Hand-over note after the customer visit

The customer makes drain equipment and sells it from a catalogue to sewer contractors and town drainage crews. They want a tethered pipe inspection crawler with a camera that can be raised and aimed, together with its powered cable reel. Plan for 300 sets a year.

**In the pipe**
- Enter pipes of 200 mm bore, and also work in large culverts.
- Go down the shaft on a rope.
- Inspect 100 m of pipe from a shaft up to 10 m deep.
- Drive at 25 m/min and climb 30 degrees.
- Aim the camera at any point of the wall, and at least 120 degrees back from straight ahead. The operator must also see behind when reversing.
- Raise the camera by at least 180 mm while in the pipe, with 5 kg of extra equipment on top.
- Crawler sealed to IP68 at 10 m of water. The whole set works from -20 to 55 °C.
- Crawler no heavier than 22 kg, so that one person can handle it.

**At the surface**
- The reel goes into a van bay 850 mm long, 460 mm wide and 550 mm high, with the tablet removed. Two people lift it, so 50 kg at most.
- Eight hours' work on one charge.
- It must haul back a dead crawler, hold the cable if power fails, and be wound by hand with a flat battery.
- It shows how far the crawler has gone.
- Pictures go by radio to the operator's tablet, 261 x 177.3 x 6.2 mm in a folding case, which stands on the reel.

The maker is a precision machine shop with three-axis mills. It won't cut dies for metal parts at this volume.

**Design reasoning**

**What the brief comes down to**

The 200 mm pipe sets the crawler's cross-section. The worst pull is a 30 degree climb with 5 kg aboard: 24 kg x 9.81 x sin 30 = 118 N. Dragging 110 m of tether (6 kg, friction 0.5) adds 30 N, so 148 N in all on a short slope. Hauling back a dead crawler along a level pipe takes about 19 x 9.81 x 0.8 + 30 = 179 N, or 218 N with the 5 kg aboard.

**Design decisions**

1. **Two wheel sets on one hull.** Small wheels of 100 mm fit the 200 mm pipe, and pneumatic tyres of 230 mm suit culverts. Each end axle carries a rubber-treaded core, and an adapter stacks the large wheel on it. The middle axles keep small wheels. For 200 mm pipes, four more small wheels, not modelled here, are packed with the set.

2. **One motor a side, driving three axles by gears.** Six motors would each need about 120 mm of length, and the bay is 319 mm long. Two 42 mm motors don't fit abreast in its 49 mm width either, so one lies in each half. A mitre pair turns a 20-tooth pinion, which meshes with the middle axle's 24-tooth gear. Five idlers a side carry the drive to the ends.
   - Torque: 60 W at 4,800 rpm is 0.119 N m; x 91 x 1.2 x 0.7 = 9 N m a side.
   - Pull on large tyres: 2 x 9 / 0.115 = 157 N, and 2 x 16 / 0.115 = 278 N at peak.
   - The motors could peak at 18 N m a side, but the gearhead would then pass 18 / 1.2 = 15 N m plus losses, over its 15 N m rating. So the drive board caps each side at 16 N m: 16 / 1.2 = 13.3 N m, or 14.8 if a tenth is lost in the gears.
   - With 118 N on one tyre, the 15 mm axle sees 118 x 94.5 mm = 11.1 N m at its outer bearing. Skidding round a turn adds up to 0.8 x 118 x 115 mm = 10.9 N m, which makes 66 MPa of bending in all. The wheel's keyseat sees about 80 MPa, roughly doubled by its notch, so the axle's fatigue life has to be worked out.

3. **Sealed, pressurised housings.** Hull, deck and head are machined from 6061 and closed on O-rings, gaskets and sealant. Each axle has two lip seals back to back on a hardened 420 sleeve: one keeps water out, the other keeps air in. All three have fill valves. A pressure sensor in the head shows a leak before water enters; the hull and the deck have none.

4. **A scissor lift.** A parallel arm of the same 278 mm length would move the camera 111 mm along the pipe as it rose. The scissor keeps the deck's rear pins above the hull's, and folds to 23 mm between pins. Its links are 4 mm stainless.
   - The actuator's 32 mm stroke gives 200 mm of lift.
   - The worst point is the bottom, where the deck rises 12.8 mm per mm of stroke: 9.2 kg x 9.81 x 12.8 = 1,150 N, against 1,500 N rated.
   - That force acts 21.7 mm from the pivot, so each inner link bends with at most 12.5 N m, about 50 MPa at the crank's screw holes.
   - The actuator's screw locks itself, so the deck stays up without power.
   - Extra equipment screws on to the deck's lid, which a plain lid would leave to straps. Its four M4 threads, 100 x 40 mm apart, are blind, so the lid stays tight.

5. **Roll, then tilt.** Endless roll with 135 degrees of tilt each way reaches every point of the wall. A slip ring carries the leads through the roll axis. If the whole 1.8 kg head were 10 mm out of balance, it would need 0.18 N m; roll gives 1.1 and tilt 0.55 N m. Two 6804 bearings carry roll and two 6802 carry tilt. A fixed camera looks to the rear.

6. **120 V in the tether.** Two 0.75 mm² cores 120 m long have 2 x 120 x 0.0175 / 0.75 = 5.6 ohms. At 48 V they could deliver at most 48² / (4 x 5.6) = 103 W, less than one drive motor's peak. At 120 V and 4.5 A the drop is 25 V, which leaves 95 V and about 430 W. A converter in the hull makes 24 V, and the data shares the same cores.

7. **A 240 mm drum with five layers.** The pipe and shaft take 110 m. Three dead turns take 2.3 m, and the rest of the 120 m serves the surface run. A 160 mm core would need seven layers and a tighter bend. The drum motor gives 26 N m, or 26 / 0.1235 = 210 N on the first layer. Its brake closes when power fails. A clutch frees the drum for the hand crank, and taking the crank off its rest opens the contactor.

8. **Level wind and distance.** A 14:44 chain drive turns a 22 mm lead screw, so the carriage moves 22 x 14 / 44 = 7 mm a drum turn, one tether width. The carriage has a measuring wheel with an absolute encoder, and a sprung roller presses the tether on it with 19 N.

9. **Reel frame.** Two 5 mm plates of 5052 are tied by eight slotted bars, with the battery low at the front. The drive and electronics sit outside the near plate, under one ABS cover.

**Making 300 sets a year**
- Hull, deck and fork: milled from billet, with the bearing seats on each side of the hull bored in one set-up.
- Roll housing and the reel's bearing housings: 32 mm seats bored to N7. In an H7 seat the outer rings could have 36 µm of play and creep; N7 leaves 3 µm at most at 20 °C, but about 15 at 55 °C, where creep has to be tested.
- Links, plates and lugs: laser cut, with fits reamed afterwards.
- Edges: the reel plates and some milled parts are drawn square, which would cut hands, so their edges are broken by about 0.3 mm, on the plates before painting.
- Drive gears: 16MnCr5, hobbed and case-hardened, with bores or journals ground. Head gears: brass or stainless, hobbed.
- Treads: rubber moulded on the cores. Cover: vacuum formed, so its walls are drafted 3 degrees.
- Reel bars and drum core: sawn from stock.
- Bought: motors, actuator, cameras, lamps, slip rings, chains, castors, battery, and the large wheels.

**Cables**
- A coiled lead joins hull and deck, and a second lead feeds the actuator. Full lift takes about 212 mm of this one, and laid without slack it would have only 182, so it is laid about 230 mm long, with a loop on the hull's lid.
- Tilt wires pass through a hollow trunnion with bare contacts, and are plugged in afterwards.
- The drum's slip ring feeds the tether, whose end is clamped inside the core.

**Assembly and service**
1. Fit pinion shafts and motors in the hull.
2. Press both bearings on each axle at the bench, so no press force crosses the balls, then slide the axles in.
3. Fit idlers, gear covers, sleeves and seals; then the board, lid, end covers and bumper, whose screws also hold the front cover.
4. Add the scissor, deck and actuator. Close the deck lid last, with every lead plugged in.
5. Build the head and fasten it with four screws; its plug mates as it goes on.
6. Add bail and wheels. Pressurise and watch for decay.
7. Stack the reel on its far plate: bars, drum, carriage, near plate, drives, cover.

A small wheel comes off with one M6 screw, a large one with four. Two screws free the battery strap.

**Check against the brief**

| Target | Verdict |
|---|---|
| 200 mm pipe | Met on six small wheels with the lift down: a 198 mm circle holds the section. Only 1 mm all round, so an undersize bore, deposits or a stepped joint will stop it |
| Large culverts | Provided by the large tyres and a camera that rises to 342 mm above the floor; the largest bore has to be asked of the customer, and the lamps' reach tested in it |
| Lowered on a rope | Provided by the bail, whose welds and lugs need a proof load. The crawler hangs nose-up, at an estimated 57 degrees, and the tether levels it |
| 100 m plus 10 m shaft | Met, 117.7 m off the drum |
| 25 m/min | Met on large tyres, 31.7; missed on small wheels, at most 14. In a 200 mm pipe their sloped treads can bear at a radius of only 31 mm, which gives 31.7 x 31 / 115 = 8.5. Reaching 25 there takes a gearhead of 91 x 8.5 / 25 = 31:1, which leaves the large tyres 157 x 31 / 91 = 53 N; so it also takes stronger motors, whose room in the bay has to be worked out |
| 30 degree climb | Not shown on a short slope: motor pull 157 N against 148 N, before rolling losses. Missed at that pull on a long one, where the tether's weight adds up to 27 N, so the stronger motors named above must be sized for this climb too. Grip of at least 0.73 needed; to be tested |
| Aim and rear view | Met, endless roll and 135 degrees of tilt |
| 180 mm lift with 5 kg | Met, 200 mm, with 1,150 N needed of the actuator's 1,500 N. The extra equipment screws on to the deck's lid |
| IP68 at 10 m | To be tested. The water's 0.98 bar is about twice what plain lip seals like the axles' usually hold, so the air charge that shares the load must be worked out first |
| -20 to 55 °C | To be tested |
| Crawler 22 kg, reel 50 kg | Met as drawn, 19 and 45 kg; the stronger motors and the ratchet must fit in the 3 and 5 kg left |
| Van bay | Met, about 746 x 411 x 483 mm in 850 x 460 x 550, or 433 mm wide with a rear castor turned outward |
| 8 hours | 960 Wh allows a mean of 120 W; to be tested, above all in the cold |
| Haul a dead crawler | Without the 5 kg, 210 N against 179 N, before friction where the tether turns into the shaft; to be tested. Missed with it, against 218 N; that needs the drum motor's short-time peak. Missed too up a 30 degree slope, about 250 N even without it, or 275 N if the slope is long. The drum must get a stronger motor, sized for every layer and that slope once the friction at the shaft is measured; the cover clears the present one by only 3 mm, so it may have to be deeper. The reel itself slides at an estimated 110 N, so it must be chocked; chocked wheels hold only about twice that, so a strap must also tie its frame to the van. Chocks and strap are packed with the set |
| Hold cable, wind by hand | Holding provided by the spring-applied brake: a loaded crawler on 30 degrees pulls 118 N, or 17 N m at the drum's outer layer, and the brake's torque must be confirmed by its maker. Winding by hand missed: nothing holds the drum while the clutch is out, and the crank can whip back at the winder. A ratchet must hold the drum before the clutch is pulled; its place, its strength and how it is lifted to pay out have to be worked out. A dead, loaded crawler also needs about 180 N at the 148 mm crank, and 260 to 280 N up 30 degrees; to be tested, and a longer crank or a gear worked out |
| Distance | Provided; accuracy to be tested |
| Tablet on the reel, pictures by radio | Tablet met, in a tray with 117 mm between its lips for the case's 110. A wireless access point under the plastic cover sends the pictures; to be tested |

**Weak spots**
The model that follows doesn't have the faster wheel drive, the stronger drum motor or the drum's ratchet named above, and the set can't be released without them.

design.py (build123d, millimetres) builds the pieces and their assembly, and ends with product, the parts list, where each made piece names the folder of its shop programs. Its other words: bodies: what moves as one, the first standing still; joins: how the copies of a body hold; joints: a tree, each at 0 in the pose drawn; loops: pins that close a linkage; couples: gears, screws, belts and cables; rolls: how it runs on the floor; springs: their two ends; cables: drawn only; order: each copy with the way it comes from, and how far; show: about six seconds of the product at work; along: threaded on before the wire is fixed; yearly: how many are made in a year; spec: the ratings, loads, sizes and flows of such a product; drives: what moves each axis; tools: tool points with their payload; tolerances: datums, sizes and fits that matter, by piece. Part 1 of 5:

FILE: design.py
"""Tethered pipeline inspection crawler with scissor lift and pan-and-tilt camera, and its powered cable reel."""
import math
from collections import defaultdict
from contextlib import contextmanager
from functools import cache

from build123d import *


# ---------------------------------------------------------------- sizes
# Hull: origin on the middle axle, x forward, y left
TYRE_R, TYRE_Y, AXLE_PITCH = 115, 145, 126
HULL_X, HULL_Y, HULL_LOW, HULL_TOP = 166, 42, -30, 34
BAY_X, BAY_Y, BAY_FLOOR = 159.5, 24.5, -24  # motor bay
CASE_Y, CASE_X, CASE_Z = 31.5, 147, 20.3  # gear case in each side
LID_TOP, COVER_Y, BOSS_Y, END_X = 38, 48, 70, 177
MODULE, AXLE_TEETH, IDLER_TEETH = 1.5, 24, 20
AXLE_X = (AXLE_PITCH, 0, -AXLE_PITCH)
PINION_X, IDLER_X = 33, (93, 63, -33, -63, -93)  # left side; the right side is the same, turned about z
MITRE_BACK, MOTOR_X, BRACKET_TOP = 24, 62.5, 22
NEEDLE_BEARING_BORE = 12  # shaft diameter, inside the needles
NEEDLE_BEARING_OD = 16  # outside diameter, once pressed in
NEEDLE_BEARING_L = 10  # width
NEEDLE_BEARING_NEEDLE = 1.5  # needle diameter
NEEDLE_BEARING_N = 22  # needles
NEEDLE_BEARING_WALL = 0.5  # cup wall
NEEDLE_SEAT = NEEDLE_BEARING_OD - 0.03  # bored R7, as a drawn cup wants in aluminium
PINION_FACE, PINION_BEARING, PINION_BOSS, END_PLAY, DOWEL_SLIP = (35, 41.5), 50, 61, 0.2, 8.05
AXLE_BEARING, SLEEVE_IN, SLEEVE_D, WHEEL_SEAT, WHEEL_KEY, END_WASHER = 46, 55, 20, 14.96, (71.5, 89.5), (20, 4)
WHEEL_IN, WHEEL_OUT, HUB_IN, HUB_OUT, RIM_SEAT = 64, 95, 71, 91, 140
CORE_RECESS, CORE_PCD, RIM_PCD, SPOKES, TREAD_BLOCKS = 22, 40, 64, 8, 44
BUMPER_Y, BUMPER_Z, BUMPER_WIDE, BUMPER_NOSE, BUMPER_D, BUMPER_BEND = 30, -30, 58, 360, 6, 9
BAIL_X, BAIL_Z, BAIL_Y, BAIL_D, BAIL_BEND = 108, 67, 56, 8, 20
# Lift: the deck's origin lies over the hull's, at the height of the upper pins
LINK, LINK_W, LINK_T, LINK_ANGLE = 278, 20, 4, 37
PIVOT_X, PIVOT_Z, SHUT, LIFT = -121, 55, 23, 200
SPAN, RISE = LINK * math.cos(math.radians(LINK_ANGLE)), LINK * math.sin(math.radians(LINK_ANGLE))
INNER_Y, OUTER_Y, RAIL_Y, RAIL_T, RAIL_EDGE = 29, 34, 39, 3, 25
SLOT_FROM, SLOT_TO, SLOT_W = 39, 159, 12.2  # the slot runs on to the rear for the full 200 mm of lift, and 1.2 of stroke past the limit switch
CRANK_U, CRANK_V, CLEVIS_X, CLEVIS_Z, CLEVIS_END, FORK_GAP, FORK_Y = 44, -18, 118, -21, 186, 8.5, 16.5
DECK_REAR, DECK_NOSE, DECK_LOW, DECK_TOP, CAMERA_REAR = -146, 190, 6, 20, -172
LAMP_FLOOR, PLATE_FACE, BEZEL_BACK, PLATE_FRONT, HEAD_Z = 198, 206, 207, 212, -51
GASKET, BEAD_W, BEAD_H, LAMP_POCKET, RING_SQUEEZED = 0.8, 1.5, 0.25, 18, 1.1
# Head: origin on the roll axis, over the hull's origin
FORK_REAR, FORK_CROTCH, NOSE_FROM, NOSE_TO, CAP_FRONT, TILT_X = 224, 270, 346, 359, 366, 319
ARM_IN, ARM_FLOOR, ARM_OUT, HEAD_Y, HEAD_H, LAMP_Y = 25, 33.5, 36, 46, 34, 35.5
DRUM_R, DRUM_Y, DRUM_SPLIT, WINDOW_X = 47.5, 24, 20.5, 42
FINE, PINION_TEETH, ROLL_TEETH, RELAY_TEETH, TILT_TEETH = 0.8, 18, 70, 23, 38
ROLL_MOTOR_X, ROLL_MOTOR_Y = 251, FINE * (PINION_TEETH + ROLL_TEETH) / 2
RELAY_X = (TILT_X - FINE * (TILT_TEETH + RELAY_TEETH) / 2, TILT_X - FINE * (TILT_TEETH + 3 * RELAY_TEETH) / 2)
TILT_MOTOR_X, TILT_MOTOR_Y = RELAY_X[1] - FINE * (RELAY_TEETH + PINION_TEETH) / 2, -29
# Reel: origin on the floor under the middle of its front
REEL_AT, REEL_YAW = (457, 446, 0), -16
SIDE_IN, SIDE_T, SIDE_OUT = 144, 5, 149
CHASSIS_Z, SHELF_Z, BAR, BAR_PORT = 145, 443, 30, 5
TRAY_FRONT, TRAY_REAR, TRAY_HALF, TRAY_T, TRAY_LIP, TRAY_BARS = -268, -391, 131, 3, 17, (-290, -365)
FRONT_CASTOR_X, REAR_CASTOR_X, CASTOR_Y, CASTOR_DX, CASTOR_DY, CASTOR_H, CASTOR_R, TRAIL = -51, -579, 109, 34, 23, 130, 50, 35
BARS = [(x + dx, CHASSIS_Z) for x in (FRONT_CASTOR_X, REAR_CASTOR_X) for dx in (CASTOR_DX, -CASTOR_DX)] + [(-270, 70), *[(x, SHELF_Z - TRAY_T) for x in TRAY_BARS], (-595, SHELF_Z)]
SPOOL_X, SPOOL_Z, SPOOL_R, SPOOL_Y, CORE_R, CORE_WALL, TETHER_D = -385, 250, 165, 110, 120, 2, 7
DRIVE_CHAIN = dict(pitch=9.525, roller=6.35, gap=5.7, teeth=(36, 15), links=56, angle=145, y=-165)  # 06B-1
WIND_CHAIN = dict(pitch=6.35, roller=3.3, gap=3.1, teeth=(14, 44), links=116, angle=23.5, y=-179.5)  # 04C-1
CHAIN_SLACK, CHAIN_TAKE_UP, SHOULDER, SHAFT_D, SHAFT_STEP, SHAFT_END = 0.4, 2, 137.7, 22, 170, 184
WIND_LEAD, WIND_TRAVEL, CARRIAGE_Y, CHEEK_Y, CHEEK_OUT = 22, 105, 15, 13, 17
GUIDE_AT, METER_AT, PULLEY_AT, EXIT_AT = (-175, 405), (-50, 292), (6, 363), (62, 282)
GUIDE_ROLLERS, ARM_PINS, UPRIGHT_X, UPRIGHT_Y = [(-178, 362), (-128, 314)], [(2, 282), (34, 282)], 18, 29
METER_R, PINCH_R, PINCH_ARM, PINCH_LEVER, PINCH_SPRING = 36, 18, 52, 25, dict(wire=1.2, outer=10, active_coils=8, free_length=38, fitted_length=26)  # 40 N, and 19 N on the tether
HEADER_TOP, HEADER_RUN, HEADER_T = (-59, 459), 52, 1.5
HEADER_RODS = [(-67, 451.5), (-17.6, 407)]
BATTERY_FRONT, BATTERY_REAR, BATTERY_LOW, BATTERY_TOP, BATTERY_PLAY = -112, -214, 68, 276, 1.5
TOP_RAIL_Y, TOP_RAIL_Z, TOP_RAIL_D, TOP_RAIL_WALL, TOP_RAIL_FRONT, TOP_RAIL_REAR, LUG_X = 143, 472, 22, 1.5, -29, -622, (-167, -527)
HOOD = [(-73, 443), (-600, 443), (-600, 165), (-262, 165), (-73, 257)]
HOOD_DEEP, HOOD_WALL, HOOD_DRAFT, HOOD_ROUND, HOOD_GAP, HOOD_RIBS = 85, 2.6, 3, 16, 2, (-128, -237, -347, -453, -562)
DRIVE_PLATE_Y, TABLET_AT, TABLET_LEAN = -186, (-274, 462), 27
TABLET = (261, 177.3, 6.2)

PITCH = {2: 0.4, 2.5: 0.45, 3: 0.5, 4: 0.7, 5: 0.8, 6: 1, 8: 1.25, 10: 1.5, 12: 1.75}
CLEAR = {2: 2.4, 2.5: 2.9, 3: 3.4, 4: 4.5, 5: 5.5, 6: 6.6, 8: 9}
CAP_HEAD = {2: (3.8, 1.5), 2.5: (4.5, 2), 3: (5.5, 2.5), 4: (7, 3), 5: (8.5, 4), 6: (10, 5), 8: (13, 6)}  # ISO 4762: head, key
BEARINGS = {6000: (10, 26, 8), 6002: (15, 32, 9), 6801: (12, 21, 5), 6802: (15, 24, 5), 6804: (20, 32, 7)}
K6, BOND = 0.01, 0.04  # a journal over its nominal size, and the play for retaining compound
X, Y, Z = Vector(1, 0, 0), Vector(0, 1, 0), Vector(0, 0, 1)
CUT, BOTH = Mode.SUBTRACT, (1, -1)
FOOT = (Align.CENTER, Align.CENTER, Align.MIN)


# ---------------------------------------------------------------- features
def spot(x, y, z, way=Z):
    """A place on a face; its z points out of the face."""
    return Plane((x, y, z), x_dir=Y if abs(way.X) > 0.99 else X if abs(way.X) < 0.01 else Y, z_dir=way).location


def polar(r, angle):
    return r * math.cos(math.radians(angle)), r * math.sin(math.radians(angle))


def circle_of(pcd, count, z, way=Z, start=0):
    return [spot(*polar(pcd / 2, start + 360 * k / count), z, way) for k in range(count)]


def outline(points, radius=0):
    """A face through corners (x, y) or (x, y, radius)."""
    corners, ends = [Vector(p[0], p[1]) for p in points], []
    for k, p in enumerate(points):
        r, here = p[2] if len(p) > 2 else radius, corners[k]
        back, on = (corners[k - 1] - here).normalized(), (corners[(k + 1) % len(points)] - here).normalized()
        half = math.radians(back.get_angle(on)) / 2
        reach = r / math.tan(half)
        ends.append((here + back * reach, here + (back + on).normalized() * (r / math.sin(half) - r) if r else None, here + on * reach))
    edges = []
    for (a, middle, b), (following, _, _) in zip(ends, ends[1:] + ends[:1]):
        edges += [Edge.make_three_point_arc(a, middle, b)] if middle else []
        edges += [Edge.make_line(b, following)] if (following - b).length > 1e-6 else []
    return Face(Wire(edges))


def oblong(u0, u1, v0, v1, radius=0):
    return outline([(u0, v0), (u1, v0), (u1, v1), (u0, v1)], radius)


def disc(u, v, d):
    return Face(Wire.make_circle(d / 2, Plane((u, v, 0))))


def mirrored(half):
    """The corners of a figure that is symmetric about u = 0."""
    return [*half, *[(-p[0], *p[1:]) for p in reversed(half)]]


def prism(axis, a, b, *faces, mode=Mode.ADD):
    """Extrudes faces from a to b along x (drawn in y, z), y (in x, z) or z (in x, y)."""
    low, high = sorted((a, b))
    plane = {"x": Plane.YZ.offset(low), "y": Plane.XZ.offset(-high), "z": Plane.XY.offset(low)}[axis]
    extrude([plane * face for face in faces], amount=high - low, dir=plane.z_dir, mode=mode)


def turned(points, at=Location(), mode=Mode.ADD):
    """Revolves a profile (radius, z) about z."""
    revolve(at * (Plane.XZ * outline(points)), axis=Axis(at.position, Plane(at).z_dir), mode=mode)


def stepped(*steps, bore=0, edge=0.3):
    """The profile of a shaft or bush from steps (diameter, from, to), with lead-ins at both ends."""
    outside = [(d / 2, z) for d, a, b in steps for z in (a, b)]
    (r0, z0), (r1, z1), r = outside[0], outside[-1], bore / 2
    if not edge:
        return [(r, z0), *outside, (r, z1)]
    start, end = ([(r, z0 + edge), (r + edge, z0)], [(r + edge, z1), (r, z1 - edge)]) if bore else ([(0, z0)], [(0, z1)])
    return [*start, (r0 - edge, z0), (r0, z0 + edge), *outside[1:-1], (r1, z1 - edge), (r1 - edge, z1), *end]


def rounds(places, d, start, end, mode=Mode.ADD):
    """Cylinders from start to end below each place."""
    with Locations(*[place * Pos(0, 0, -end) for place in places]):
        Cylinder(d / 2, end - start, align=FOOT, mode=mode)


def holes(places, d, start, end):
    rounds(places, d, start, end, CUT)


def cones(places, top_d, low_d, start, end):
    with Locations(*[place * Pos(0, 0, -end) for place in places]):
        Cone(low_d / 2, top_d / 2, end - start, align=FOOT, mode=CUT)


def tapped(places, m, start, depth):
    """Blind threads, with the tap drill's hole running on."""
    holes(places, round(m - PITCH[m], 2), start, start + depth + 2 * PITCH[m])
    holes(places, m, start, start + depth)


def reamed(places, d, depth):
    """Blind dowel holes, with the drill's hole running on."""
    holes(places, d - 0.2, 0, depth + 0.6)
    holes(places, d, 0, depth)


def countersunk(places, m, depth):
    holes(places, CLEAR[m], 0, depth)
    cones(places, 2.24 * m, CLEAR[m], 0, (2.24 * m - CLEAR[m]) / 2)


def seats(places, d, depth, start=0, lead=0.4):
    """Bored seats with a lead-in."""
    holes(places, d, start, start + depth)
    cones(places, d + 2 * lead, d, start, start + lead)


def keyseat(d, width, a, b):
    """DIN 6885 keyseat on +x of a shaft along z."""
    prism("x", d / 2 - 0.6 * width, d, oblong(-width / 2, width / 2, a, b, width / 2), mode=CUT)


def keyway(d, width, a, b):
    prism("z", a, b, oblong(0, d / 2 + 0.4 * width + 0.3, -width / 2, width / 2), mode=CUT)


def band(loop, width):
    """The face between two offsets of a loop (u0, u1, v0, v1, radius)."""
    u0, u1, v0, v1, r = loop
    outer, inner = (oblong(u0 - g, u1 + g, v0 - g, v1 + g, r + g) for g in (width / 2, -width / 2))
    return Face(outer.outer_wire(), [inner.outer_wire()])


def annulus(u, v, inside, outside):
    return Face(disc(u, v, outside).outer_wire(), [disc(u, v, inside).outer_wire()])


def gear_face(module, teeth):
    """Involute teeth of 20 degrees, one of them on +x, with 0.06 modules of backlash each."""
    pitch = module * teeth / 2
    base, root, tip = pitch * math.cos(math.radians(20)), pitch - 1.25 * module, pitch + module
    roll = lambda r: math.tan(math.acos(min(base / r, 1))) - math.acos(min(base / r, 1))
    half = lambda r: math.degrees((math.pi / 2 - 0.06) / teeth + roll(pitch) - roll(r))
    low, edges = max(base, root), []
    for k in range(teeth):
        at = lambda r, side, turn=0: polar(r, (k + turn) * 360 / teeth + side * half(r))
        edges += [Edge.make_three_point_arc(at(low, s), at(pitch, s), at(tip, s)) for s in BOTH]
        edges += [Edge.make_three_point_arc(at(tip, -1), at(tip, 0), at(tip, 1)), Edge.make_three_point_arc(at(root, 1), at(root, 0, 0.5), at(root, -1, 1))]
        edges += [Edge.make_line(at(root, s), at(low, s)) for s in BOTH if low > root]
    return Face(Wire(edges))


def bent_path(points, radius):
    """The centre line of a bent rod; a corner may name its own radius as a fourth number."""
    corners, edges = [Vector(*p[:3]) for p in points], []
    last = corners[0]
    for k in range(1, len(points) - 1):
        r, here = points[k][3] if len(points[k]) > 3 else radius, corners[k]
        back, on = (corners[k - 1] - here).normalized(), (corners[k + 1] - here).normalized()
        half = math.radians(back.get_angle(on)) / 2
        a, b = here + back * (r / math.tan(half)), here + on * (r / math.tan(half))
        edges += [Edge.make_line(last, a), Edge.make_three_point_arc(a, here + (back + on).normalized() * (r / math.sin(half) - r), b)]
        last = b
    return Wire([*edges, Edge.make_line(last, corners[-1])])


def bent_rod(points, radius, d, wall=0):
    start = Plane(points[0][:3], z_dir=Vector(*points[1][:3]) - Vector(*points[0][:3]))
    with BuildPart() as rod:
        sweep(start * (annulus(0, 0, d - 2 * wall, d) if wall else disc(0, 0, d)), bent_path(points, radius))
    return rod.part


def both_sides(half):
    return [*half, *[(p[0], -p[1], *p[2:]) for p in reversed(half)]]


# ---------------------------------------------------------------- standard parts
def socket(across, top, depth):
    prism("z", top - depth, top, outline([polar(across / math.sqrt(3), 60 * k) for k in range(6)]), mode=CUT)


@cache
def make_screw(standard, m, length):
    tip = [(m / 2, 0.1 * m - length), (0.4 * m, -length), (0, -length)]
    head, key = CAP_HEAD[m]
    with BuildPart() as screw:
        if standard == "ISO4762":
            turned([(0, m), (0.45 * head, m), (head / 2, 0.9 * m), (head / 2, 0), (m / 2, 0), *tip])
            socket(key, m, 0.55 * m)
        elif standard == "ISO7380":
            turned([(0, 0.55 * m), (0.4 * m, 0.55 * m), (0.8 * m, 0.4 * m, 0.6 * m), (0.95 * m, 0.08 * m), (0.95 * m, 0), (m / 2, 0), *tip])
            socket(0.62 * m, 0.55 * m, 0.35 * m)
        elif standard == "ISO10642":
            turned([(0, 0), (1.12 * m, 0), (m / 2, -0.62 * m), *tip])
            socket(0.62 * m, 0, 0.4 * m)
        else:
            turned([(0, 0), (m / 2, 0), *tip])
            socket(m / 2, 0, 0.4 * m)
    return screw.part


@cache
def make_shoulder_screw(d, length, m, thread):
    with BuildPart() as screw:  # ISO 7379
        turned(stepped((m, -length - thread, -length), (d - 0.03, -length, 0), (1.64 * d, 0, 0.7 * d), edge=0.5))
        socket(d / 2, 0.7 * d, 0.4 * d)
    return screw.part


@cache
def make_ring(bore, d, length, edge=0):
    """Washers, sleeves, plain bushes, dowels and ring magnets."""
    with BuildPart() as ring:
        turned(stepped((d, 0, length), bore=bore, edge=edge))
    return ring.part


@cache
def make_nut(m, across, height):
    with BuildPart() as nut:
        prism("z", 0, height, outline([polar(across / math.sqrt(3), 60 * k) for k in range(6)]))
        holes([Location()], m, -height, 0)
    return nut.part


@cache
def make_bearing_ring(size, outer):
    bore, d, width = BEARINGS[size]
    split = bore + 0.32 * (d - bore)
    return make_ring(split + 0.1, d, width, 0.3) if outer else make_ring(bore, split, width, 0.3)


def make_needle_bearing_cup():
    with BuildPart() as cup:
        Cylinder(NEEDLE_BEARING_OD / 2, NEEDLE_BEARING_L)
        fillet(cup.edges().filter_by(GeomType.CIRCLE), 0.8 * NEEDLE_BEARING_WALL)  # drawn and rolled over
        Cylinder(NEEDLE_BEARING_OD / 2 - NEEDLE_BEARING_WALL, NEEDLE_BEARING_L - 2 * NEEDLE_BEARING_WALL, mode=Mode.SUBTRACT)
        Cylinder(NEEDLE_BEARING_BORE / 2 + 0.2 * NEEDLE_BEARING_NEEDLE, NEEDLE_BEARING_L, mode=Mode.SUBTRACT)  # the lips keep the cage in
    return Pos(0, 0, NEEDLE_BEARING_L / 2) * cup.part


def make_needle_bearing_needles():
    middle, room = (NEEDLE_BEARING_BORE + NEEDLE_BEARING_NEEDLE) / 2, NEEDLE_BEARING_L - 2 * NEEDLE_BEARING_WALL
    with BuildPart() as needles:
        Cylinder(middle + 0.25 * NEEDLE_BEARING_NEEDLE, room - 0.2)  # the cage
        Cylinder(middle - 0.2 * NEEDLE_BEARING_NEEDLE, room, mode=Mode.SUBTRACT)
        with PolarLocations(middle, NEEDLE_BEARING_N):
            Cylinder(NEEDLE_BEARING_NEEDLE / 2 - 0.01, room - 0.4 * NEEDLE_BEARING_NEEDLE - 0.6)
    return Pos(0, 0, NEEDLE_BEARING_L / 2) * needles.part


@cache
def make_lip_seal(bore, d, width, both_ways=False):
    """It holds the pressure on its open side, at z = 0; a double-acting one has a lip to each side."""
    r, h = bore / 2, (d - bore) / 2
    section = [(0.93, 0), (1, 0.1), (1, 0.9), (0.93, 1), (0.72, 1), (0.72, 0.3), (0.4, 0.3), (0.4, 0.95), (0.25, 0.95), (0, 0.72), (0.22, 0.3), (0.25, 0)]
    if both_ways:
        half = [(1, 0.9), (0.93, 1), (0.72, 1), (0.72, 0.62), (0.4, 0.62), (0.4, 0.97), (0.25, 0.97), (0, 0.8)]
        section = [*half, (0.2, 0.5), *[(a, 1 - b) for a, b in reversed(half)]]
    with BuildPart() as seal:
        turned([(r + a * h, (1 - b) * width) for a, b in section])
    return seal.part


@cache
def make_o_ring(bore, cord):
    with BuildPart() as ring:
        Torus((bore + cord) / 2, cord / 2)
    return ring.part


@cache
def make_cord_ring(loop, cord):
    """An O-ring as it lies in an oblong groove."""
    u0, u1, v0, v1, r = loop
    with BuildPart() as ring:
        sweep(Plane(((u0 + u1) / 2, v0, 0), z_dir=X) * disc(0, 0, cord), bent_path([((u0 + u1) / 2, v0, 0), (u1, v0, 0), (u1, v1, 0), (u0, v1, 0), (u0, v0, 0), ((u0 + u1) / 2, v0, 0)], r))
    return ring.part


@cache
def make_key(width, length):
    with BuildPart() as key:  # DIN 6885 A
        prism("z", 0, width, oblong(-length / 2, length / 2, -width / 2, width / 2, width / 2))
        chamfer(key.edges().filter_by(Plane.XY), 0.3 if width > 4 else 0.2)
    return key.part


@cache
def make_gland(m, across, height, bore):
    with BuildPart() as gland:
        turned([(bore / 2, -6), (m / 2, -6), (m / 2, 0), (0.46 * across, 0), (0.46 * across, height, 0.2 * across), (bore / 2, height)])
        for low, high in ((0, 0.2 * height), (0.35 * height, 0.7 * height)):
            prism("z", low, high, Face(outline([polar(across / math.sqrt(3), 60 * k) for k in range(6)]).outer_wire(), [disc(0, 0, bore).outer_wire()]))
    return gland.part


@cache
def make_grommet():
    with BuildPart() as grommet:  # for a hole of 11 in a wall of 2, whose outer face is z = 0
        turned([(3.5, -3.2), (5.6, -3.2), (6.3, -2), (5.5, -2), (5.5, 0), (7.5, 0), (7.5, 2, 1), (3.5, 2, 1.5)])
    return grommet.part


@cache
def make_fill_valve():
    with BuildPart() as valve:
        turned(stepped((6, -5, 0), (10, 0, 2.2), edge=0.5))
        socket(3, 2.2, 1.8)
    return valve.part


@cache
def make_module(length, width, height):
    """A potted electronic unit with an ear at each end, and a keyed socket on each end face."""
    with BuildPart() as unit:
        prism("z", 0, height, oblong(-length / 2, length / 2, -width / 2, width / 2, 2))
        prism("z", 0, 2, oblong(-length / 2 - 8, length / 2 + 8, -5, 5, 3))
        holes(ears(length), CLEAR[3], 0, 2)
        for s in BOTH:
            prism("x", s * length / 2, s * (length / 2 - 4), oblong(5.5, width / 2 - 2.5, 1.5, min(height - 1.2, 7)), mode=CUT)
    return unit.part


def ears(length):
    return [spot(s * (length / 2 + 4), 0, 2) for s in BOTH]


# ---------------------------------------------------------------- hull and wheel drive
SIDES = {"left": Location(), "right": Rot(0, 0, 180)}
LID_LOOP = (-BAY_X - 2.8, BAY_X + 2.8, -BAY_Y - 2.8, BAY_Y + 2.8, 11.3)
CASE_LOOP = (-CASE_X - 2, CASE_X + 2, -CASE_Z - 2, CASE_Z + 2, CASE_Z + 1.5)
RAIL_SCREWS = [spot(x, s * 32.5, LID_TOP + RAIL_T) for s in BOTH for x in (-158, -137, 120, 158)]  # all lie beyond the links, open to a straight driver
LID_SCREWS = [spot(x, s * 32.5, LID_TOP) for s in BOTH for x in (-75, -20, 20, 75)]
COVER_SCREWS = [spot(s * x, COVER_Y, z, Y) for s in BOTH for x, z in ((145, 26.5), (100, 26.5), (35, 26.5), (145, -26), (88, -26), (30, -26))]
BRACKET_SCREWS = [spot(MOTOR_X + 1, s * CASE_Y, z, s * Y) for s in BOTH for z in (14.5, -14.5)]
MOTOR_SCREWS = [spot(MOTOR_X - 5, *polar(14, a), -X) for a in (45, 135, 225, 315)]
BOARD_SCREWS = [spot(MOTOR_X + 1, s * 13.5, BRACKET_TOP + 1.6) for s in BOTH]
END_SCREWS = [spot(END_X + 4, s * BUMPER_Y, z, X) for s in BOTH for z in (19, -6)]
LUG_SCREWS = [spot(x, COVER_Y + 4, 28, Y) for x in (66, 84)]
JACK_THREADS = [spot(s * 157, COVER_Y, -12, Y) for s in BOTH]  # M4 screws push the gear cover off its dowels
HULL_MODULES = {"Hull converter": (spot(117, 0, HULL_TOP, -Z), (58, 37, 11.5)), "Hull modem": (spot(-117, 0, HULL_TOP, -Z), (58, 37, 9))}
PORT_Z, TAIL_X, TAIL_TOP, LEAD_X = 6, -200, 22, -187
LID_GLAND, TAIL_VALVE = spot(-58, 17.5, LID_TOP), spot(LEAD_X + 3, 17, PORT_Z, Y)


@cache
def make_hull():
    with BuildPart() as hull:
        prism("z", HULL_LOW, HULL_TOP, oblong(-HULL_X, HULL_X, -HULL_Y, HULL_Y))
        prism("z", BRACKET_TOP, HULL_TOP, oblong(-BAY_X, BAY_X, -BAY_Y, BAY_Y, 8.5), mode=CUT)
        ledge = [(6, 21.5, 1), (11, BAY_Y, 8.5), (BAY_X, BAY_Y, 8.5)]  # carries the board's middle
        prism("z", BAY_FLOOR, BRACKET_TOP, outline(mirrored(both_sides(ledge))), mode=CUT)
        for s in BOTH:
            prism("y", s * CASE_Y, s * HULL_Y, oblong(-CASE_X, CASE_X, -CASE_Z, CASE_Z, CASE_Z - 0.5), mode=CUT)
            prism("y", s * (HULL_Y - 1.1), s * HULL_Y, band(CASE_LOOP, 2), mode=CUT)
        on_wall = lambda xs: [side * spot(x, CASE_Y, 0, Y) for side in SIDES.values() for x in xs]
        seats(on_wall(AXLE_X), 21, 5)  # 6801
        holes(on_wall(AXLE_X), 17, 5, 5.8)
        boss = BAY_Y + NEEDLE_BEARING_L - CASE_Y
        rounds(on_wall([PINION_X]), 24, -boss, 0)
        seats(on_wall([PINION_X]), NEEDLE_SEAT, NEEDLE_BEARING_L, -boss)  # HK1210
        seats(on_wall(IDLER_X), 8, 7)
        countersunk([side * p for side in SIDES.values() for p in BRACKET_SCREWS], 4, 7)
        tapped([side * p for side in SIDES.values() for p in COVER_SCREWS], 3, 6, 7)
        tapped(RAIL_SCREWS, 4, 7, 10.2)
        tapped(LID_SCREWS, 4, 4, 9.2)
        tapped([side * p for side in SIDES.values() for p in END_SCREWS], 4, 15, 11.2)
        holes([side * spot(HULL_X, 0, PORT_Z, X) for side in SIDES.values()], 24, 0, 7)
    return hull.part


@cache
def make_gear_cover():
    bridge = (disc(0, 0, 42) + oblong(0, PINION_X, -17, 17) + disc(PINION_X, 0, 34)).face()
    bridge = bridge.fillet_2d(3, bridge.vertices().filter_by_position(Axis.X, 1, 15))
    with BuildPart() as cover:
        prism("y", HULL_Y, COVER_Y, oblong(-HULL_X, HULL_X, HULL_LOW, HULL_TOP - 1, 3))
        chamfer(cover.faces().sort_by(Axis.Y)[-1].edges(), 0.8)
        prism("y", COVER_Y, BOSS_Y, *[disc(x, 0, 42) for x in AXLE_X])
        prism("y", COVER_Y, PINION_BOSS, bridge)
        inside = lambda xs: [spot(x, HULL_Y, 0, -Y) for x in xs]
        holes(inside(AXLE_X), 30, 0, BOSS_Y - HULL_Y)  # two lip seals 20 x 30 x 7
        cones([spot(x, BOSS_Y, 0, Y) for x in AXLE_X], 31, 30, 0, 0.5)
        seats(inside(AXLE_X), 32, SLEEVE_IN + END_PLAY - HULL_Y)  # 6002
        depth = PINION_BEARING + BEARINGS[6000][2] - HULL_Y
        seats(inside([PINION_X]), 26, depth)  # 6000
        holes(inside([PINION_X]), 20, depth, depth + 0.6)
        holes(JACK_THREADS, 4, 0, 6)
        seats(inside(IDLER_X), DOWEL_SLIP, 4.5)
        holes(COVER_SCREWS, CLEAR[3], 0, 6)
        holes([*LUG_SCREWS, *[Pos(-2 * p.position.X, 0, 0) * p for p in LUG_SCREWS]], 4, 4, 10)
    return cover.part


@cache
def make_hull_lid():
    with BuildPart() as lid:
        prism("z", HULL_TOP, LID_TOP, oblong(-HULL_X, HULL_X, -HULL_Y, HULL_Y))
        prism("z", LID_TOP, LID_TOP + 5, outline([(76, -14), (150, -14), (150, -20), (HULL_X, -20), (HULL_X, 20), (150, 20), (150, 14), (76, 14)], 2.9), oblong(-158, -76, -9, 9, 3))
        prism("z", HULL_TOP, HULL_TOP + 1.5, band(LID_LOOP, 2.7), mode=CUT)
        holes(RAIL_SCREWS, CLEAR[4], 3, 7)
        countersunk(LID_SCREWS, 4, 4)
        tapped([at * p for at, size in HULL_MODULES.values() for p in ears(size[0])], 3, 2, 5)
        holes([LID_GLAND], 8, 0, 4)
    return lid.part


def end_plate(s):
    """What both end covers share: the plate, its screw holes and the O-ring round the hull's port."""
    prism("x", s * HULL_X, s * END_X, outline(mirrored([(HULL_Y, LID_TOP, 2), (HULL_Y, -26, 2), (25, -26, 2), (25, -19, 3.5)])))
    holes([spot(s * END_X, p.position.Y, p.position.Z, s * X) for p in END_SCREWS], CLEAR[4], 0, 11)
    prism("x", s * HULL_X, s * (HULL_X + 1.5), annulus(0, PORT_Z, 29.3, 34.7), mode=CUT)


@cache
def make_front_cover():
    with BuildPart() as cover:
        end_plate(1)
        prism("z", -19, LID_TOP, outline([(END_X - 1, -21), (END_X, -21), (END_X + 9, -12), (END_X + 9, 12), (END_X, 21), (END_X - 1, 21)]))
        holes([spot(HULL_X, 0, PORT_Z, -X)], 24, 0, 14)
    return cover.part


@cache
def make_rear_cover():
    with BuildPart() as cover:
        end_plate(-1)
        prism("x", -END_X, TAIL_X, oblong(-17, 17, -12, TAIL_TOP, 4))
        holes([spot(TAIL_X, 0, PORT_Z, -X)], 18.5, 0, -TAIL_X - HULL_X)
        holes([spot(TAIL_X, 0, PORT_Z, -X)], 20, 0, 7)
        holes([spot(LEAD_X, 0, TAIL_TOP)], 10, 0, 11)
        holes([TAIL_VALVE], 6, 0, 10)
    return cover.part


@cache
def make_motor_bracket():
    with BuildPart() as bracket:
        prism("x", MOTOR_X - 5, MOTOR_X + 7, oblong(-BAY_Y + 0.02, BAY_Y - 0.02, -BRACKET_TOP, BRACKET_TOP, 1))
        seats([spot(MOTOR_X + 7, 0, 0, X)], 36.2, 7)
        holes([spot(MOTOR_X, 0, 0, X)], 18.05, 0, 5)
        holes(MOTOR_SCREWS, CLEAR[3], 0, 5)
        tapped(BRACKET_SCREWS, 4, 7, 6.2)
        tapped(BOARD_SCREWS, 3, 1.6, 4.2)
    return bracket.part


@cache
def make_drive_motor():
    with BuildPart() as motor:
        turned([(5.05, 2), (9, 2), (9, 0), (18, 0), (18, -17), (21, -17), (21, -46), (20.5, -46), (20.5, -86), (16, -86), (16, -92, 1), (0, -92), (0, -8), (5.05, -8)])
        holes(circle_of(28, 4, 0, start=45), 3, 0, 7)
    return motor.part


@cache
def make_drive_motor_shaft():
    with BuildPart() as shaft:
        turned(stepped((10 + K6, -7.9, 18)))
        keyseat(10, 3, 7, 17)
    return shaft.part


@cache
def make_mitre_gear():
    """A stock straight mitre gear of 20 teeth; the origin is the apex of its pitch cone"""
    tooth = [(1.36, -2.4), (1.3, -0.9), (1.08, 0), (0.82, 0.75), (0.46, 1.5)]
    heel = [Vector(15 + h / math.sqrt(2), t, 15 - h / math.sqrt(2)) for t, h in mirrored(tooth)]
    one = Solid.make_loft([Wire.make_polygon([p * f for p in heel]) for f in (0.69, 0.995)], ruled=True)
    with BuildPart() as gear:
        turned([(5 + BOND / 2, 11), (9.2, 11), (13.65, 16.35), (10.5, 19.5), (10.5, MITRE_BACK), (5 + BOND / 2, MITRE_BACK)])
        with PolarLocations(0, 20):
            add(one)
        keyway(10, 3, 10, MITRE_BACK)
    return gear.part


@cache
def make_pinion_shaft():
    with BuildPart() as shaft:  # the needles run on it next to the mitre gear, and a 6000 at its far end takes the thrust
        turned(stepped((10 + K6, 11.5, MITRE_BACK), (NEEDLE_BEARING_BORE - K6, MITRE_BACK, PINION_FACE[0]), (12.6, PINION_FACE[0], PINION_BEARING), (10 + K6, PINION_BEARING, PINION_BEARING + BEARINGS[6000][2])))
        prism("z", *PINION_FACE, gear_face(MODULE, IDLER_TEETH))
        keyseat(10, 3, 12.5, 22.5)
    return shaft.part


@cache
def make_idler():
    with BuildPart() as idler:
        prism("z", CASE_Y + 1, HULL_Y - 1, gear_face(MODULE, IDLER_TEETH))
        for z, way in ((CASE_Y + 1, -Z), (HULL_Y - 1, Z)):
            seats([spot(0, 0, z, way)], 12, 5)
    return idler.part


@cache
def make_axle():
    with BuildPart() as axle:  # only the bearing's seat is tight: the ring passes freely over the rest
        turned(stepped((12 + K6, CASE_Y - 5, CASE_Y), (14.4, CASE_Y, 32), (19, 32, 33.5), (15 + K6, 33.5, SLEEVE_IN), (WHEEL_SEAT, SLEEVE_IN, HUB_OUT - 0.3), edge=0.4))
        keyseat(15, 5, 34, AXLE_BEARING)
        keyseat(15, 5, *WHEEL_KEY)
        tapped([spot(0, 0, HUB_OUT - 0.3)], 6, 0, 13.5)
    return axle.part


@cache
def make_seal_sleeve():
    """The hard track of both lip seals, and the wheel's shoulder; an O-ring 15 x 1.5 in its inner end seals it on the axle"""
    r = SLEEVE_D / 2
    with BuildPart() as sleeve:
        turned([(8.65, SLEEVE_IN), (r - 0.2, SLEEVE_IN), (r, SLEEVE_IN + 0.2), (r, HUB_IN - 0.4), (r - 0.4, HUB_IN), (7.51, HUB_IN), (7.51, SLEEVE_IN + 2.1), (8.65, SLEEVE_IN + 2.1)])
    return sleeve.part


@cache
def make_axle_gear():
    with BuildPart() as gear:
        prism("z", 33.5, HULL_Y - 0.5, gear_face(MODULE, AXLE_TEETH))
        turned([(0, HULL_Y - 0.5), (13, HULL_Y - 0.5), (13, 45.5), (10.2, 45.5), (10.2, 46), (0, 46)])
        seats([spot(0, 0, 33.5, -Z)], 15.03, 12.5)
        keyway(15, 5, 33.5, 46)
    return gear.part


CORE_RIM = [(43, WHEEL_IN), (43, WHEEL_IN + 7), (29, WHEEL_OUT - 2), (29, WHEEL_OUT)]
SMALL_CORE_RIM = [(43, WHEEL_IN), (43, WHEEL_IN + 7), (24, WHEEL_OUT - 10), (24, WHEEL_OUT - 6), (15, WHEEL_OUT - 2)]  # domed: on six of these wheels the crawler enters a 200 pipe


def wheel_core(rim, recess):
    turned([(CORE_RECESS, WHEEL_IN), *rim, (recess + 0.4, rim[-1][1]), (recess, rim[-1][1] - 0.4), (recess, HUB_OUT), (7.5, HUB_OUT), (7.5, HUB_IN + 0.3), (7.8, HUB_IN), (CORE_RECESS, HUB_IN)])
    keyway(15, 5, HUB_IN, HUB_OUT)


@cache
def make_wheel_core():
    with BuildPart() as core:
        wheel_core(CORE_RIM, 13)
        tapped(circle_of(CORE_PCD, 4, WHEEL_OUT, start=45), 5, 0, 11.5)
    return core.part


@cache
def make_small_wheel_core():
    with BuildPart() as core:
        wheel_core(SMALL_CORE_RIM, 11)
    return core.part


def core_bulk(rim):
    with BuildPart() as bulk:
        turned([(0, WHEEL_IN), *rim, (0, rim[-1][1])])
    return bulk.part


def tread(rim, radius, shoulder, nose, face, ribs):
    """A conical tread that bears on a pipe's curved wall, with ribs along its slope."""
    groove = Plane((radius + 1.2, 0, shoulder), z_dir=(nose - radius - 2.4, 0, face + 1 - shoulder)).location
    core = core_bulk(rim)
    with BuildPart() as rubber:
        turned([(0, face), (nose, face, 2), (radius, shoulder, 6), (radius, WHEEL_IN + 1, 1.5), (0, WHEEL_IN + 1)])
        add(core, mode=CUT)
        holes([Rot(0, 0, 360 * k / ribs) * groove for k in range(ribs)], 7.5, -36, -1.5)
    return rubber.part


@cache
def make_large_tread():
    return tread(CORE_RIM, 65, WHEEL_IN + 8, 54, WHEEL_OUT - 1, 24)


@cache
def make_small_tread():
    return tread(SMALL_CORE_RIM, 50, WHEEL_IN + 11, 31, WHEEL_OUT - 7, 16)


@cache
def make_end_washer():
    with BuildPart() as washer:
        turned(stepped((END_WASHER[0], 0, END_WASHER[1])))
        countersunk([spot(0, 0, END_WASHER[1])], 6, END_WASHER[1])
    return washer.part


ADAPTER_SCREWS, RIM_SCREWS = circle_of(CORE_PCD, 4, WHEEL_OUT + 10, start=45), circle_of(RIM_PCD, 4, RIM_SEAT + 12, start=22.5)


@cache
def make_wheel_adapter():
    with BuildPart() as adapter:
        turned([(10.5, WHEEL_OUT - 3), (12.58, WHEEL_OUT - 3), (12.98, WHEEL_OUT - 2.6), (12.98, WHEEL_OUT), (28, WHEEL_OUT), (28, 97), (47, 101), (47, 105), (38, 105), (38, RIM_SEAT), (26.4, RIM_SEAT), (26, RIM_SEAT - 0.4), (26, 105), (10.5, 105)])
        holes(ADAPTER_SCREWS, CLEAR[5], 0, 10)
        holes(circle_of(86, 8, 105), 5, 0, 8)
        tapped(RIM_SCREWS, 6, 12, 14.5)
    return adapter.part


@cache
def make_rim():
    """A die-cast scooter rim for a 4 inch bead, with a dished star of spokes."""
    petal = lambda z, r, w: Pos(0, 0, z) * outline([(22.4, -7.6, 3), (r, -w, 11), (r, w, 11), (22.4, 7.6, 3)]).outer_wire()
    pocket = Solid.make_loft([petal(RIM_SEAT + 12, 47, 17.6), petal(170, 48.5, 18.4), petal(184, 55, 21.2)], ruled=True)
    with BuildPart() as rim:
        turned([(20, 136), (25.97, 136), (25.97, RIM_SEAT), (47.5, RIM_SEAT), (48.5, 110, 3), (60, 107), (62.5, 107, 1), (62.5, 111), (50.8, 111), (50.8, 170), (56, 179), (62.5, 179), (62.5, 183, 1.5), (56, 183), (38, 175, 30), (22.4, 158), (20, 158)])
        with PolarLocations(0, SPOKES, 180 / SPOKES):
            add(pocket, mode=CUT)
        turned(stepped((6, 0, 24), (8, 24, 33), edge=0.8), Rot(0, 0, 3 * 180 / SPOKES) * spot(45, 0, 149, Vector(-0.2, 0, 1)))  # valve
        holes(RIM_SCREWS, CLEAR[6], 0, 12)
    return rim.part


@cache
def make_tyre():
    """9 x 3.50-4, with five rows of blocks and two rings on each side wall."""
    crown = lambda w: TYRE_R - 12 * (abs(w) / 36) ** 2.3
    tread_root = [(crown(w) - 3.5, w) for w in (-37.5, -27, -8.3)]
    wall = [(50.8, -34), (62.5, -34), (62.6, -37), (70, -41.5, 14), (88, -42.5, 22), *tread_root]
    outer = [(50.8, 25), (56, 34), *[(r, -w, *f) for r, w, *f in wall[1:]]]
    blocks = []
    for a, b, shift in ((-7, 7, 0.5), (9.5, 26, 0), (-26, -9.5, 0), (28, 36.5, 0.5), (-36.5, -28, 0.5)):
        top = [Vector(crown(w), 0, TYRE_Y + w) for w in (a, (a + b) / 2, b)]
        section = Face(Wire([Edge.make_three_point_arc(*top), *Wire.make_polygon([top[2], top[2] - 6 * X, top[0] - 6 * X, top[0]], close=False).edges()]))
        block = Solid.revolve(section, 0.8 * 360 / TREAD_BLOCKS, Axis.Z)
        blocks += [block.moved(Rot(0, 0, (k + shift - 0.3) * 360 / TREAD_BLOCKS)) for k in range(TREAD_BLOCKS)]
    with BuildPart() as tyre:
        turned([(r, TYRE_Y + w, *f) for r, w, *f in [*wall, *reversed(outer)]])
        for s in BOTH:
            for r, top in ((75, 42.3), (92, 41.6)):
                turned([(r + dr, TYRE_Y + s * w) for dr, w in ((-1.2, 38), (-0.5, top), (0.5, top), (1.2, 38))])
        add(blocks)
    return tyre.part


BUMPER = both_sides([(END_X + 3.2, BUMPER_Y, -13), (END_X + 3.2, BUMPER_Y, BUMPER_Z), (222, BUMPER_Y, BUMPER_Z), (250, BUMPER_WIDE, BUMPER_Z), (BUMPER_NOSE, BUMPER_WIDE, BUMPER_Z)])
BAIL_LEGS = both_sides([(BAIL_X - 40, BAIL_Y, BAIL_Z), (-170, BAIL_Y, BAIL_Z), (-225, BAIL_Y, 35), (-270, BAIL_Y, 35, 40)])
BAIL = [*BAIL_LEGS[:4], (-355, 0, 35), *BAIL_LEGS[4:]]  # the hook centres itself in the pointed bow
BAIL_STOP = (BAIL_X - 30, BAIL_Z - 7.5)


@cache
def make_bumper():
    return bent_rod(BUMPER, BUMPER_BEND, BUMPER_D)


@cache
def make_bumper_tab():
    with BuildPart() as tab:
        prism("z", 0, 4, outline([(-8, -13, 3), (8, -13, 3), (8, 30, 5), (-8, 30, 5)]))
        holes([spot(0, p.position.Z, 4) for p in END_SCREWS[:2]], CLEAR[4], 0, 4)
    return tab.part


@cache
def make_bail():
    return bent_rod(BAIL, BAIL_BEND, BAIL_D)


@cache
def make_bail_eye():
    with BuildPart() as eye:
        prism("z", -2, 2, outline([(-40, -5, 1), (-14, -5, 6), (-6, -9, 6), (9, -9, 8.9), (9, 9, 8.9), (-6, 9, 6), (-14, 5, 6), (-40, 5, 1)]))
        holes([spot(0, 0, 2)], 9.5, 0, 4)
    return eye.part

@cache
def make_bail_lug():
    with BuildPart() as lug:
        prism("z", -2, 2, outline([(59, 22, 3), (91, 22, 3), (91, 44, 6), (BAIL_X + 9, 56, 6), (BAIL_X + 9, BAIL_Z + 8, 8), (80, BAIL_Z + 8, 8), (59, 50, 8)]))
        holes([spot(p.position.X, p.position.Z, 2) for p in LUG_SCREWS], CLEAR[4], 0, 4)
        holes([spot(BAIL_X, BAIL_Z, 2)], 6, 0, 4)
        holes([spot(*BAIL_STOP, 2)], 5, 0, 4)
    return lug.part


@cache
def make_tether_socket():
    with BuildPart() as plug:  # with the tether's plug locked in
        turned([(4, -6), (10, -6), (10, 0), (14, 0), (14, 8), (12, 8), (12, 11), (16, 11, 1), (16, 52, 2), (9, 52), (9, 58), (4, 58)])
    return plug.part


@cache
def make_bend_guard():
    with BuildPart() as guard:
        turned([(3.6, 58), *[(8.5 - 0.3 * k - 1.6 * (j > 1), 58 + 6 * k + (0, 2.5, 2.5, 6)[j]) for k in range(9) for j in range(4)], (3.6, 112)])
    return guard.part


DRIVE_BOARD = (156, 46)


def bare_board(length, width, screws, d):
    with BuildPart() as board:
        prism("z", 0, 1.6, oblong(-length / 2, length / 2, -width / 2, width / 2, 2))
        holes([spot(x, y, 1.6) for x, y in screws], d, 0, 1.6)
    return board.part


DRIVE_BOARD_HOLES = [(s * p.position.X, p.position.Y) for s in BOTH for p in BOARD_SCREWS]


@cache
def make_drive_board():
    return bare_board(*DRIVE_BOARD, DRIVE_BOARD_HOLES, 3.2)


# ---------------------------------------------------------------- scissor lift and deck
PIN_END = RAIL_Y + RAIL_T + 1.2
CRANK_SCREWS = [spot(u, s * (INNER_Y + LINK_T), 0, s * Y) for s in BOTH for u in (23, 46)]
DECK_RAIL_SCREWS = [(-1, 5.5), (179, 5.5)]
GUARD_SCREW = (-138, 6)
CLEVIS_SCREWS = [spot(x, s * 6, -17, -Z) for s in BOTH for x in (172.5, 181.5)]
DECK_LID_SCREWS = [spot(x, s * 32.5, DECK_TOP + 2) for s in BOTH for x in (-114, -24, 67, 157)]
LOAD_THREADS = [spot(x, s * 20, DECK_TOP + 6.5) for s in BOTH for x in (-30, 70)]  # for extra equipment
DECK_LOOP = (-118.5, 162.5, -27.5, 27.5, 8.5)
DECK_MODULES = {"Lamp driver": (spot(95, 0, DECK_TOP, -Z), (70, 36, 8)), "Camera supply": (spot(25, 0, DECK_TOP, -Z), (24, 26, 8)), "Network switch": (spot(-45, 0, DECK_TOP, -Z), (70, 36, 8))}
PLATE_SCREWS = [spot(DECK_NOSE + 3, s * y, z, X) for s in BOTH for y, z in ((11.5, 8), (32, -1))]
LAMPS = [(s * y, z) for s in BOTH for y, z in ((22, 5), (47.5, -17), (47.5, -79))]
BEZEL_SCREWS = [spot(PLATE_FRONT - 2.3, y, z, X) for y, z in [(0, 20.5), *[(s * y, z) for s in BOTH for y, z in ((41.5, 4), (57, -31), (57, -64), (39, -88), (29, -27))]]]
SPINDLE_SCREWS = [spot(DECK_NOSE + 4, y, HEAD_Z + z, -X) for y, z in (polar(20, a) for a in (45, 135, 225, 315))]
REAR_SCREWS = [spot(DECK_REAR - 8, s * y, z, -X) for s in BOTH for y, z in ((33.5, 14), (33.5, -5))]
REAR_CAMERA_AT, REAR_LAMPS, REAR_PLUG_AT, WAY_Z = (16, 6), [(-3, 13), (-3, -1)], (-21, 5), 13
WAY_MOUTH, DECK_VALVE = spot(DECK_NOSE, 0, WAY_Z + 1.5, -X), spot(DECK_REAR - 6.5, RAIL_Y, 4.5, Y)


def link_plate(hump):
    """Lies along x from its rear pin, with a boss round the centre pin."""
    r, mid = LINK_W / 2, LINK / 2
    boss = [(mid - 17, r, 8), (mid - 7, 16, 12), (mid + 7, 16, 12), (mid + 17, r, 8)]
    upper = [(-r, r, r), *([(38, r, 10), (50, 16, 12), (62, 16, 12), (74, r, 10)] if hump else []), *boss, (LINK + r, r, r)]
    lower = [(-r, r, r), *boss, (LINK + r, r, r)]
    prism("z", -LINK_T / 2, LINK_T / 2, outline([*upper, *[(x, -y, f) for x, y, f in reversed(lower)]]))
    holes([spot(x, 0, LINK_T / 2) for x in (0, LINK)], 8, 0, LINK_T)


@cache
def make_outer_link():
    with BuildPart() as link:
        link_plate(True)
        holes([spot(LINK / 2, 0, LINK_T / 2)], 8, 0, LINK_T)
    return link.part


@cache
def make_inner_link():
    with BuildPart() as link:
        link_plate(False)
        holes([spot(LINK / 2, 0, LINK_T / 2)], 12, 0, LINK_T)
        countersunk([spot(p.position.X, 0, LINK_T / 2) for p in CRANK_SCREWS[:2]], 5, LINK_T)
    return link.part


def cross_pin(shoulder):
    with BuildPart() as pin:
        turned(stepped((7.98, -PIN_END, -shoulder - LINK_T), (8.03, -shoulder - LINK_T, -shoulder), (10, -shoulder, shoulder), (8.03, shoulder, shoulder + LINK_T), (7.98, shoulder + LINK_T, PIN_END)))
        tapped([spot(0, 0, s * PIN_END, s * Z) for s in BOTH], 5, 0, 10)
    return pin.part


@cache
def make_outer_cross_pin():
    return cross_pin(OUTER_Y)


@cache
def make_inner_cross_pin():
    return cross_pin(INNER_Y)


@cache
def make_centre_pin():
    with BuildPart() as pin:
        turned(stepped((20, INNER_Y - 3.1, INNER_Y - 0.1), (7.98, INNER_Y - 0.1, OUTER_Y), (8.03, OUTER_Y, OUTER_Y + LINK_T), edge=0.5))
        holes([spot(0, 0, OUTER_Y + LINK_T)], 4, 0, 5)
        socket(4, OUTER_Y + LINK_T, 3)
    return pin.part


@cache
def make_pivot_bush():
    with BuildPart() as bush:
        turned(stepped((12.03, -3, 0), (15, 0, 0.9), bore=8.05, edge=0.2))
    return bush.part


def base_rail(s):
    with BuildPart() as rail:
        top, out = PIVOT_Z + 10, RAIL_Y + RAIL_T
        prism("x", 1 - HULL_X, END_X + 1, outline([(s * y, z, r) for y, z, r in ((RAIL_EDGE, LID_TOP, 0), (out, LID_TOP, 2 * RAIL_T), (out, top, 0), (RAIL_Y, top, 0), (RAIL_Y, LID_TOP + RAIL_T, RAIL_T), (RAIL_EDGE, LID_TOP + RAIL_T, 0))]))
        prism("y", s * RAIL_Y, s * out, disc(PIVOT_X, PIVOT_Z, 12), oblong(SLOT_FROM - SLOT_W / 2, SLOT_TO + SLOT_W / 2, PIVOT_Z - SLOT_W / 2, PIVOT_Z + SLOT_W / 2, SLOT_W / 2), mode=CUT)
        holes(RAIL_SCREWS, CLEAR[4], 0, RAIL_T)
    return rail.part


@cache
def make_left_base_rail():
    return base_rail(1)


@cache
def make_right_base_rail():
    return base_rail(-1)


@cache
def make_deck_rail():
    with BuildPart() as rail:
        prism("z", -RAIL_T / 2, RAIL_T / 2, oblong(DECK_REAR, DECK_NOSE - 1, -11, 11.5, 2))
        prism("z", -RAIL_T, RAIL_T, disc(PIVOT_X, 0, 12), oblong(SLOT_FROM - SLOT_W / 2, SLOT_TO + SLOT_W / 2, -SLOT_W / 2, SLOT_W / 2, SLOT_W / 2), *[disc(*p, CLEAR[4]) for p in (*DECK_RAIL_SCREWS, GUARD_SCREW)], mode=CUT)
    return rail.part


@cache
def make_lift_crank():
    with BuildPart() as crank:
        prism("y", -INNER_Y, INNER_Y, outline([(16, -6, 2), (CRANK_U + 7, -6), (CRANK_U + 7, 5, 2), (16, 5, 2)]))
        prism("y", -FORK_Y, FORK_Y, outline([(19, -5), (19, -6), (23, -6, 5.5), (CRANK_U - 5, CRANK_V - 7, 6), (CRANK_U + 7, CRANK_V - 7, 6), (CRANK_U + 7, -5)]))
        prism("z", -30, 6, oblong(30, 60, -FORK_GAP, FORK_GAP, 3.5), mode=CUT)
        tapped(CRANK_SCREWS, 5, LINK_T, 9.5)
        holes([spot(CRANK_U, -FORK_Y, CRANK_V, -Y)], 6, 0, FORK_Y)
        holes([spot(CRANK_U, FORK_Y, CRANK_V, Y)], 5, 0, FORK_Y)
    return crank.part


@cache
def make_lift_clevis():
    with BuildPart() as clevis:
        prism("y", -FORK_Y, FORK_Y, outline([(CLEVIS_END, -6.5), (CLEVIS_X - 7, -6.5, 2), (CLEVIS_X - 7, CLEVIS_Z - 7, 3), (CLEVIS_X + 7, CLEVIS_Z - 7, 3), (CLEVIS_X + 16, -17, 5), (CLEVIS_END, -17)]))
        prism("z", -30, 0, oblong(100, CLEVIS_X + 9, -FORK_GAP, FORK_GAP, 3.5), mode=CUT)
        holes(CLEVIS_SCREWS, CLEAR[4], 0, 10.5)
        holes([spot(CLEVIS_X, -FORK_Y, CLEVIS_Z, -Y)], 6, 0, FORK_Y)
        holes([spot(CLEVIS_X, FORK_Y, CLEVIS_Z, Y)], 5, 0, FORK_Y)
    return clevis.part


def actuator_ends(rise):
    """The crank's pin and the clevis pin, in the deck's frame, when the upper pins stand so high over the lower ones."""
    return Vector(PIVOT_X, 0, 0) + Vector(CRANK_U, 0, CRANK_V).rotate(Axis.Y, math.degrees(math.asin(rise / LINK))), Vector(CLEVIS_X, 0, CLEVIS_Z)


def actuator_length(rise):
    return (actuator_ends(rise)[1] - actuator_ends(rise)[0]).length


ACTUATOR = actuator_length(RISE)


@cache
def make_actuator_case():
    """Along z from its front eye: a tube of 26 round the 22 mm gear motor and the thrust bearing, then the tube over screw and rod."""
    with BuildPart() as case:
        turned([(0, -7), (8, -7, 2), (8, 10), (13, 10, 2), (13, 108), (10.8, 114), (10.8, 186, 2), (7.05, 186), (7.05, 116), (0, 116)])
        prism("x", -9, 9, disc(0, 0, 6.03), mode=CUT)
    return case.part


@cache
def make_actuator_rod():
    with BuildPart() as rod:
        turned(stepped((14, -78, -3)))
        prism("x", -8, 8, disc(0, 0, 14.4))
        prism("x", -8, 8, disc(0, 0, 6.03), mode=CUT)
    return rod.part


def crown_section(low, top):
    return outline(mirrored([(RAIL_Y, low), (RAIL_Y, top - 9), (RAIL_Y - 9, top)]))


@cache
def make_deck():
    with BuildPart() as deck:
        prism("z", DECK_LOW, DECK_TOP, oblong(DECK_REAR, DECK_NOSE, -RAIL_Y, RAIL_Y))
        for s in BOTH:  # the links' ends run in these channels
            prism("z", 0, 11, oblong(-132, -7, s * 28, s * 50, 3.2), oblong(5, 168, s * 28, s * 50, 3.2), mode=CUT)
            prism("y", s * 28, s * RAIL_Y, oblong(-7, 5, 1.8, 11))
        prism("x", DECK_REAR, -132, crown_section(-10, 29))
        prism("x", -132, -124, crown_section(DECK_TOP - 1, 29))
        prism("x", 168, DECK_NOSE, outline(mirrored([(RAIL_Y, -6.5), (RAIL_Y, DECK_TOP), (RAIL_Y - 6, DECK_TOP + 6)])))
        prism("z", -10, -6.5, oblong(CLEVIS_END, DECK_NOSE, -RAIL_Y, RAIL_Y))  # the clevis bears on this shoulder with the lift's thrust
        prism("z", 11, DECK_TOP, oblong(-116, 160, -25, 25, 6), mode=CUT)
        prism("z", DECK_TOP - 1.1, DECK_TOP, band(DECK_LOOP, 2), mode=CUT)
        tapped(DECK_LID_SCREWS, 3, 2, 5)
        tapped([spot(x, s * RAIL_Y, z, s * Y) for s in BOTH for x, z in (*DECK_RAIL_SCREWS, GUARD_SCREW)], 4, 0, 8.2)
        tapped(CLEVIS_SCREWS, 4, 10.5, 10.7)
        tapped(PLATE_SCREWS, 4, 3, 8.2)
        tapped(REAR_SCREWS, 3, 8, 5)
        holes([spot(DECK_NOSE, 0, WAY_Z + 1.5, X), spot(DECK_REAR, 0, WAY_Z + 1.5, -X)], 6, 0, 31)
    return deck.part


@cache
def make_deck_lid():
    with BuildPart() as lid:
        prism("x", -123.8, 167.8, outline(mirrored([(37, DECK_TOP), (37, DECK_TOP + 1.5), (32, DECK_TOP + 6.5)])))
        holes(DECK_LID_SCREWS, 6, -5, 0)
        holes(DECK_LID_SCREWS, CLEAR[3], 0, 2)
        tapped([at * p for at, size in DECK_MODULES.values() for p in ears(size[0])], 3, 2, 4)
        tapped(LOAD_THREADS, 4, 0, 4)  # blind, so the lid stays tight
    return lid.part


def rear_room():
    prism("x", DECK_REAR - 10, DECK_REAR + 1, oblong(-28, 28, -5, 15.5, 6), oblong(-8, 8, 0, 20, 5.9), mode=CUT)


@cache
def make_rear_gasket():
    with BuildPart() as gasket:  # sheet of 1, squeezed by a fifth
        prism("x", DECK_REAR - GASKET - 0.1, DECK_REAR + 0.1, crown_section(-10, 29))
        rear_room()
        holes(REAR_SCREWS, CLEAR[3], 0, 9)
    return gasket.part


@cache
def make_rear_camera_cover():
    with BuildPart() as cover:
        prism("x", CAMERA_REAR, DECK_REAR - GASKET, crown_section(-10, 29))
        prism("y", -40, 40, outline([(CAMERA_REAR, 19), (CAMERA_REAR + 10 * math.sqrt(3), 29), (CAMERA_REAR, 29)]), mode=CUT)
        rear_room()
        holes(REAR_SCREWS, 6, -20, 0)
        holes(REAR_SCREWS, CLEAR[3], 0, 8)
        holes([spot(CAMERA_REAR, *REAR_CAMERA_AT, -X)], 18, 0, 17)
        holes([spot(CAMERA_REAR, *p, -X) for p in REAR_LAMPS], 8, 0, 17)
        holes([spot(CAMERA_REAR, *REAR_PLUG_AT, -X)], 12, 0, 17)
        holes([DECK_VALVE], 6, 0, 12)
    return cover.part


@cache
def make_rear_camera():
    with BuildPart() as camera:
        turned([(0, -20), (9, -20), (9, 0), (11, 0), (11, 1.5, 0.5), (6.5, 1.5), (6, 0.5), (0, 0.5)])
    return camera.part


@cache
def make_rear_lamp():
    with BuildPart() as lamp:
        turned([(0, -12), (4, -12), (4, 0), (5, 0), (5, 1, 0.5), (0, 1)])
    return lamp.part
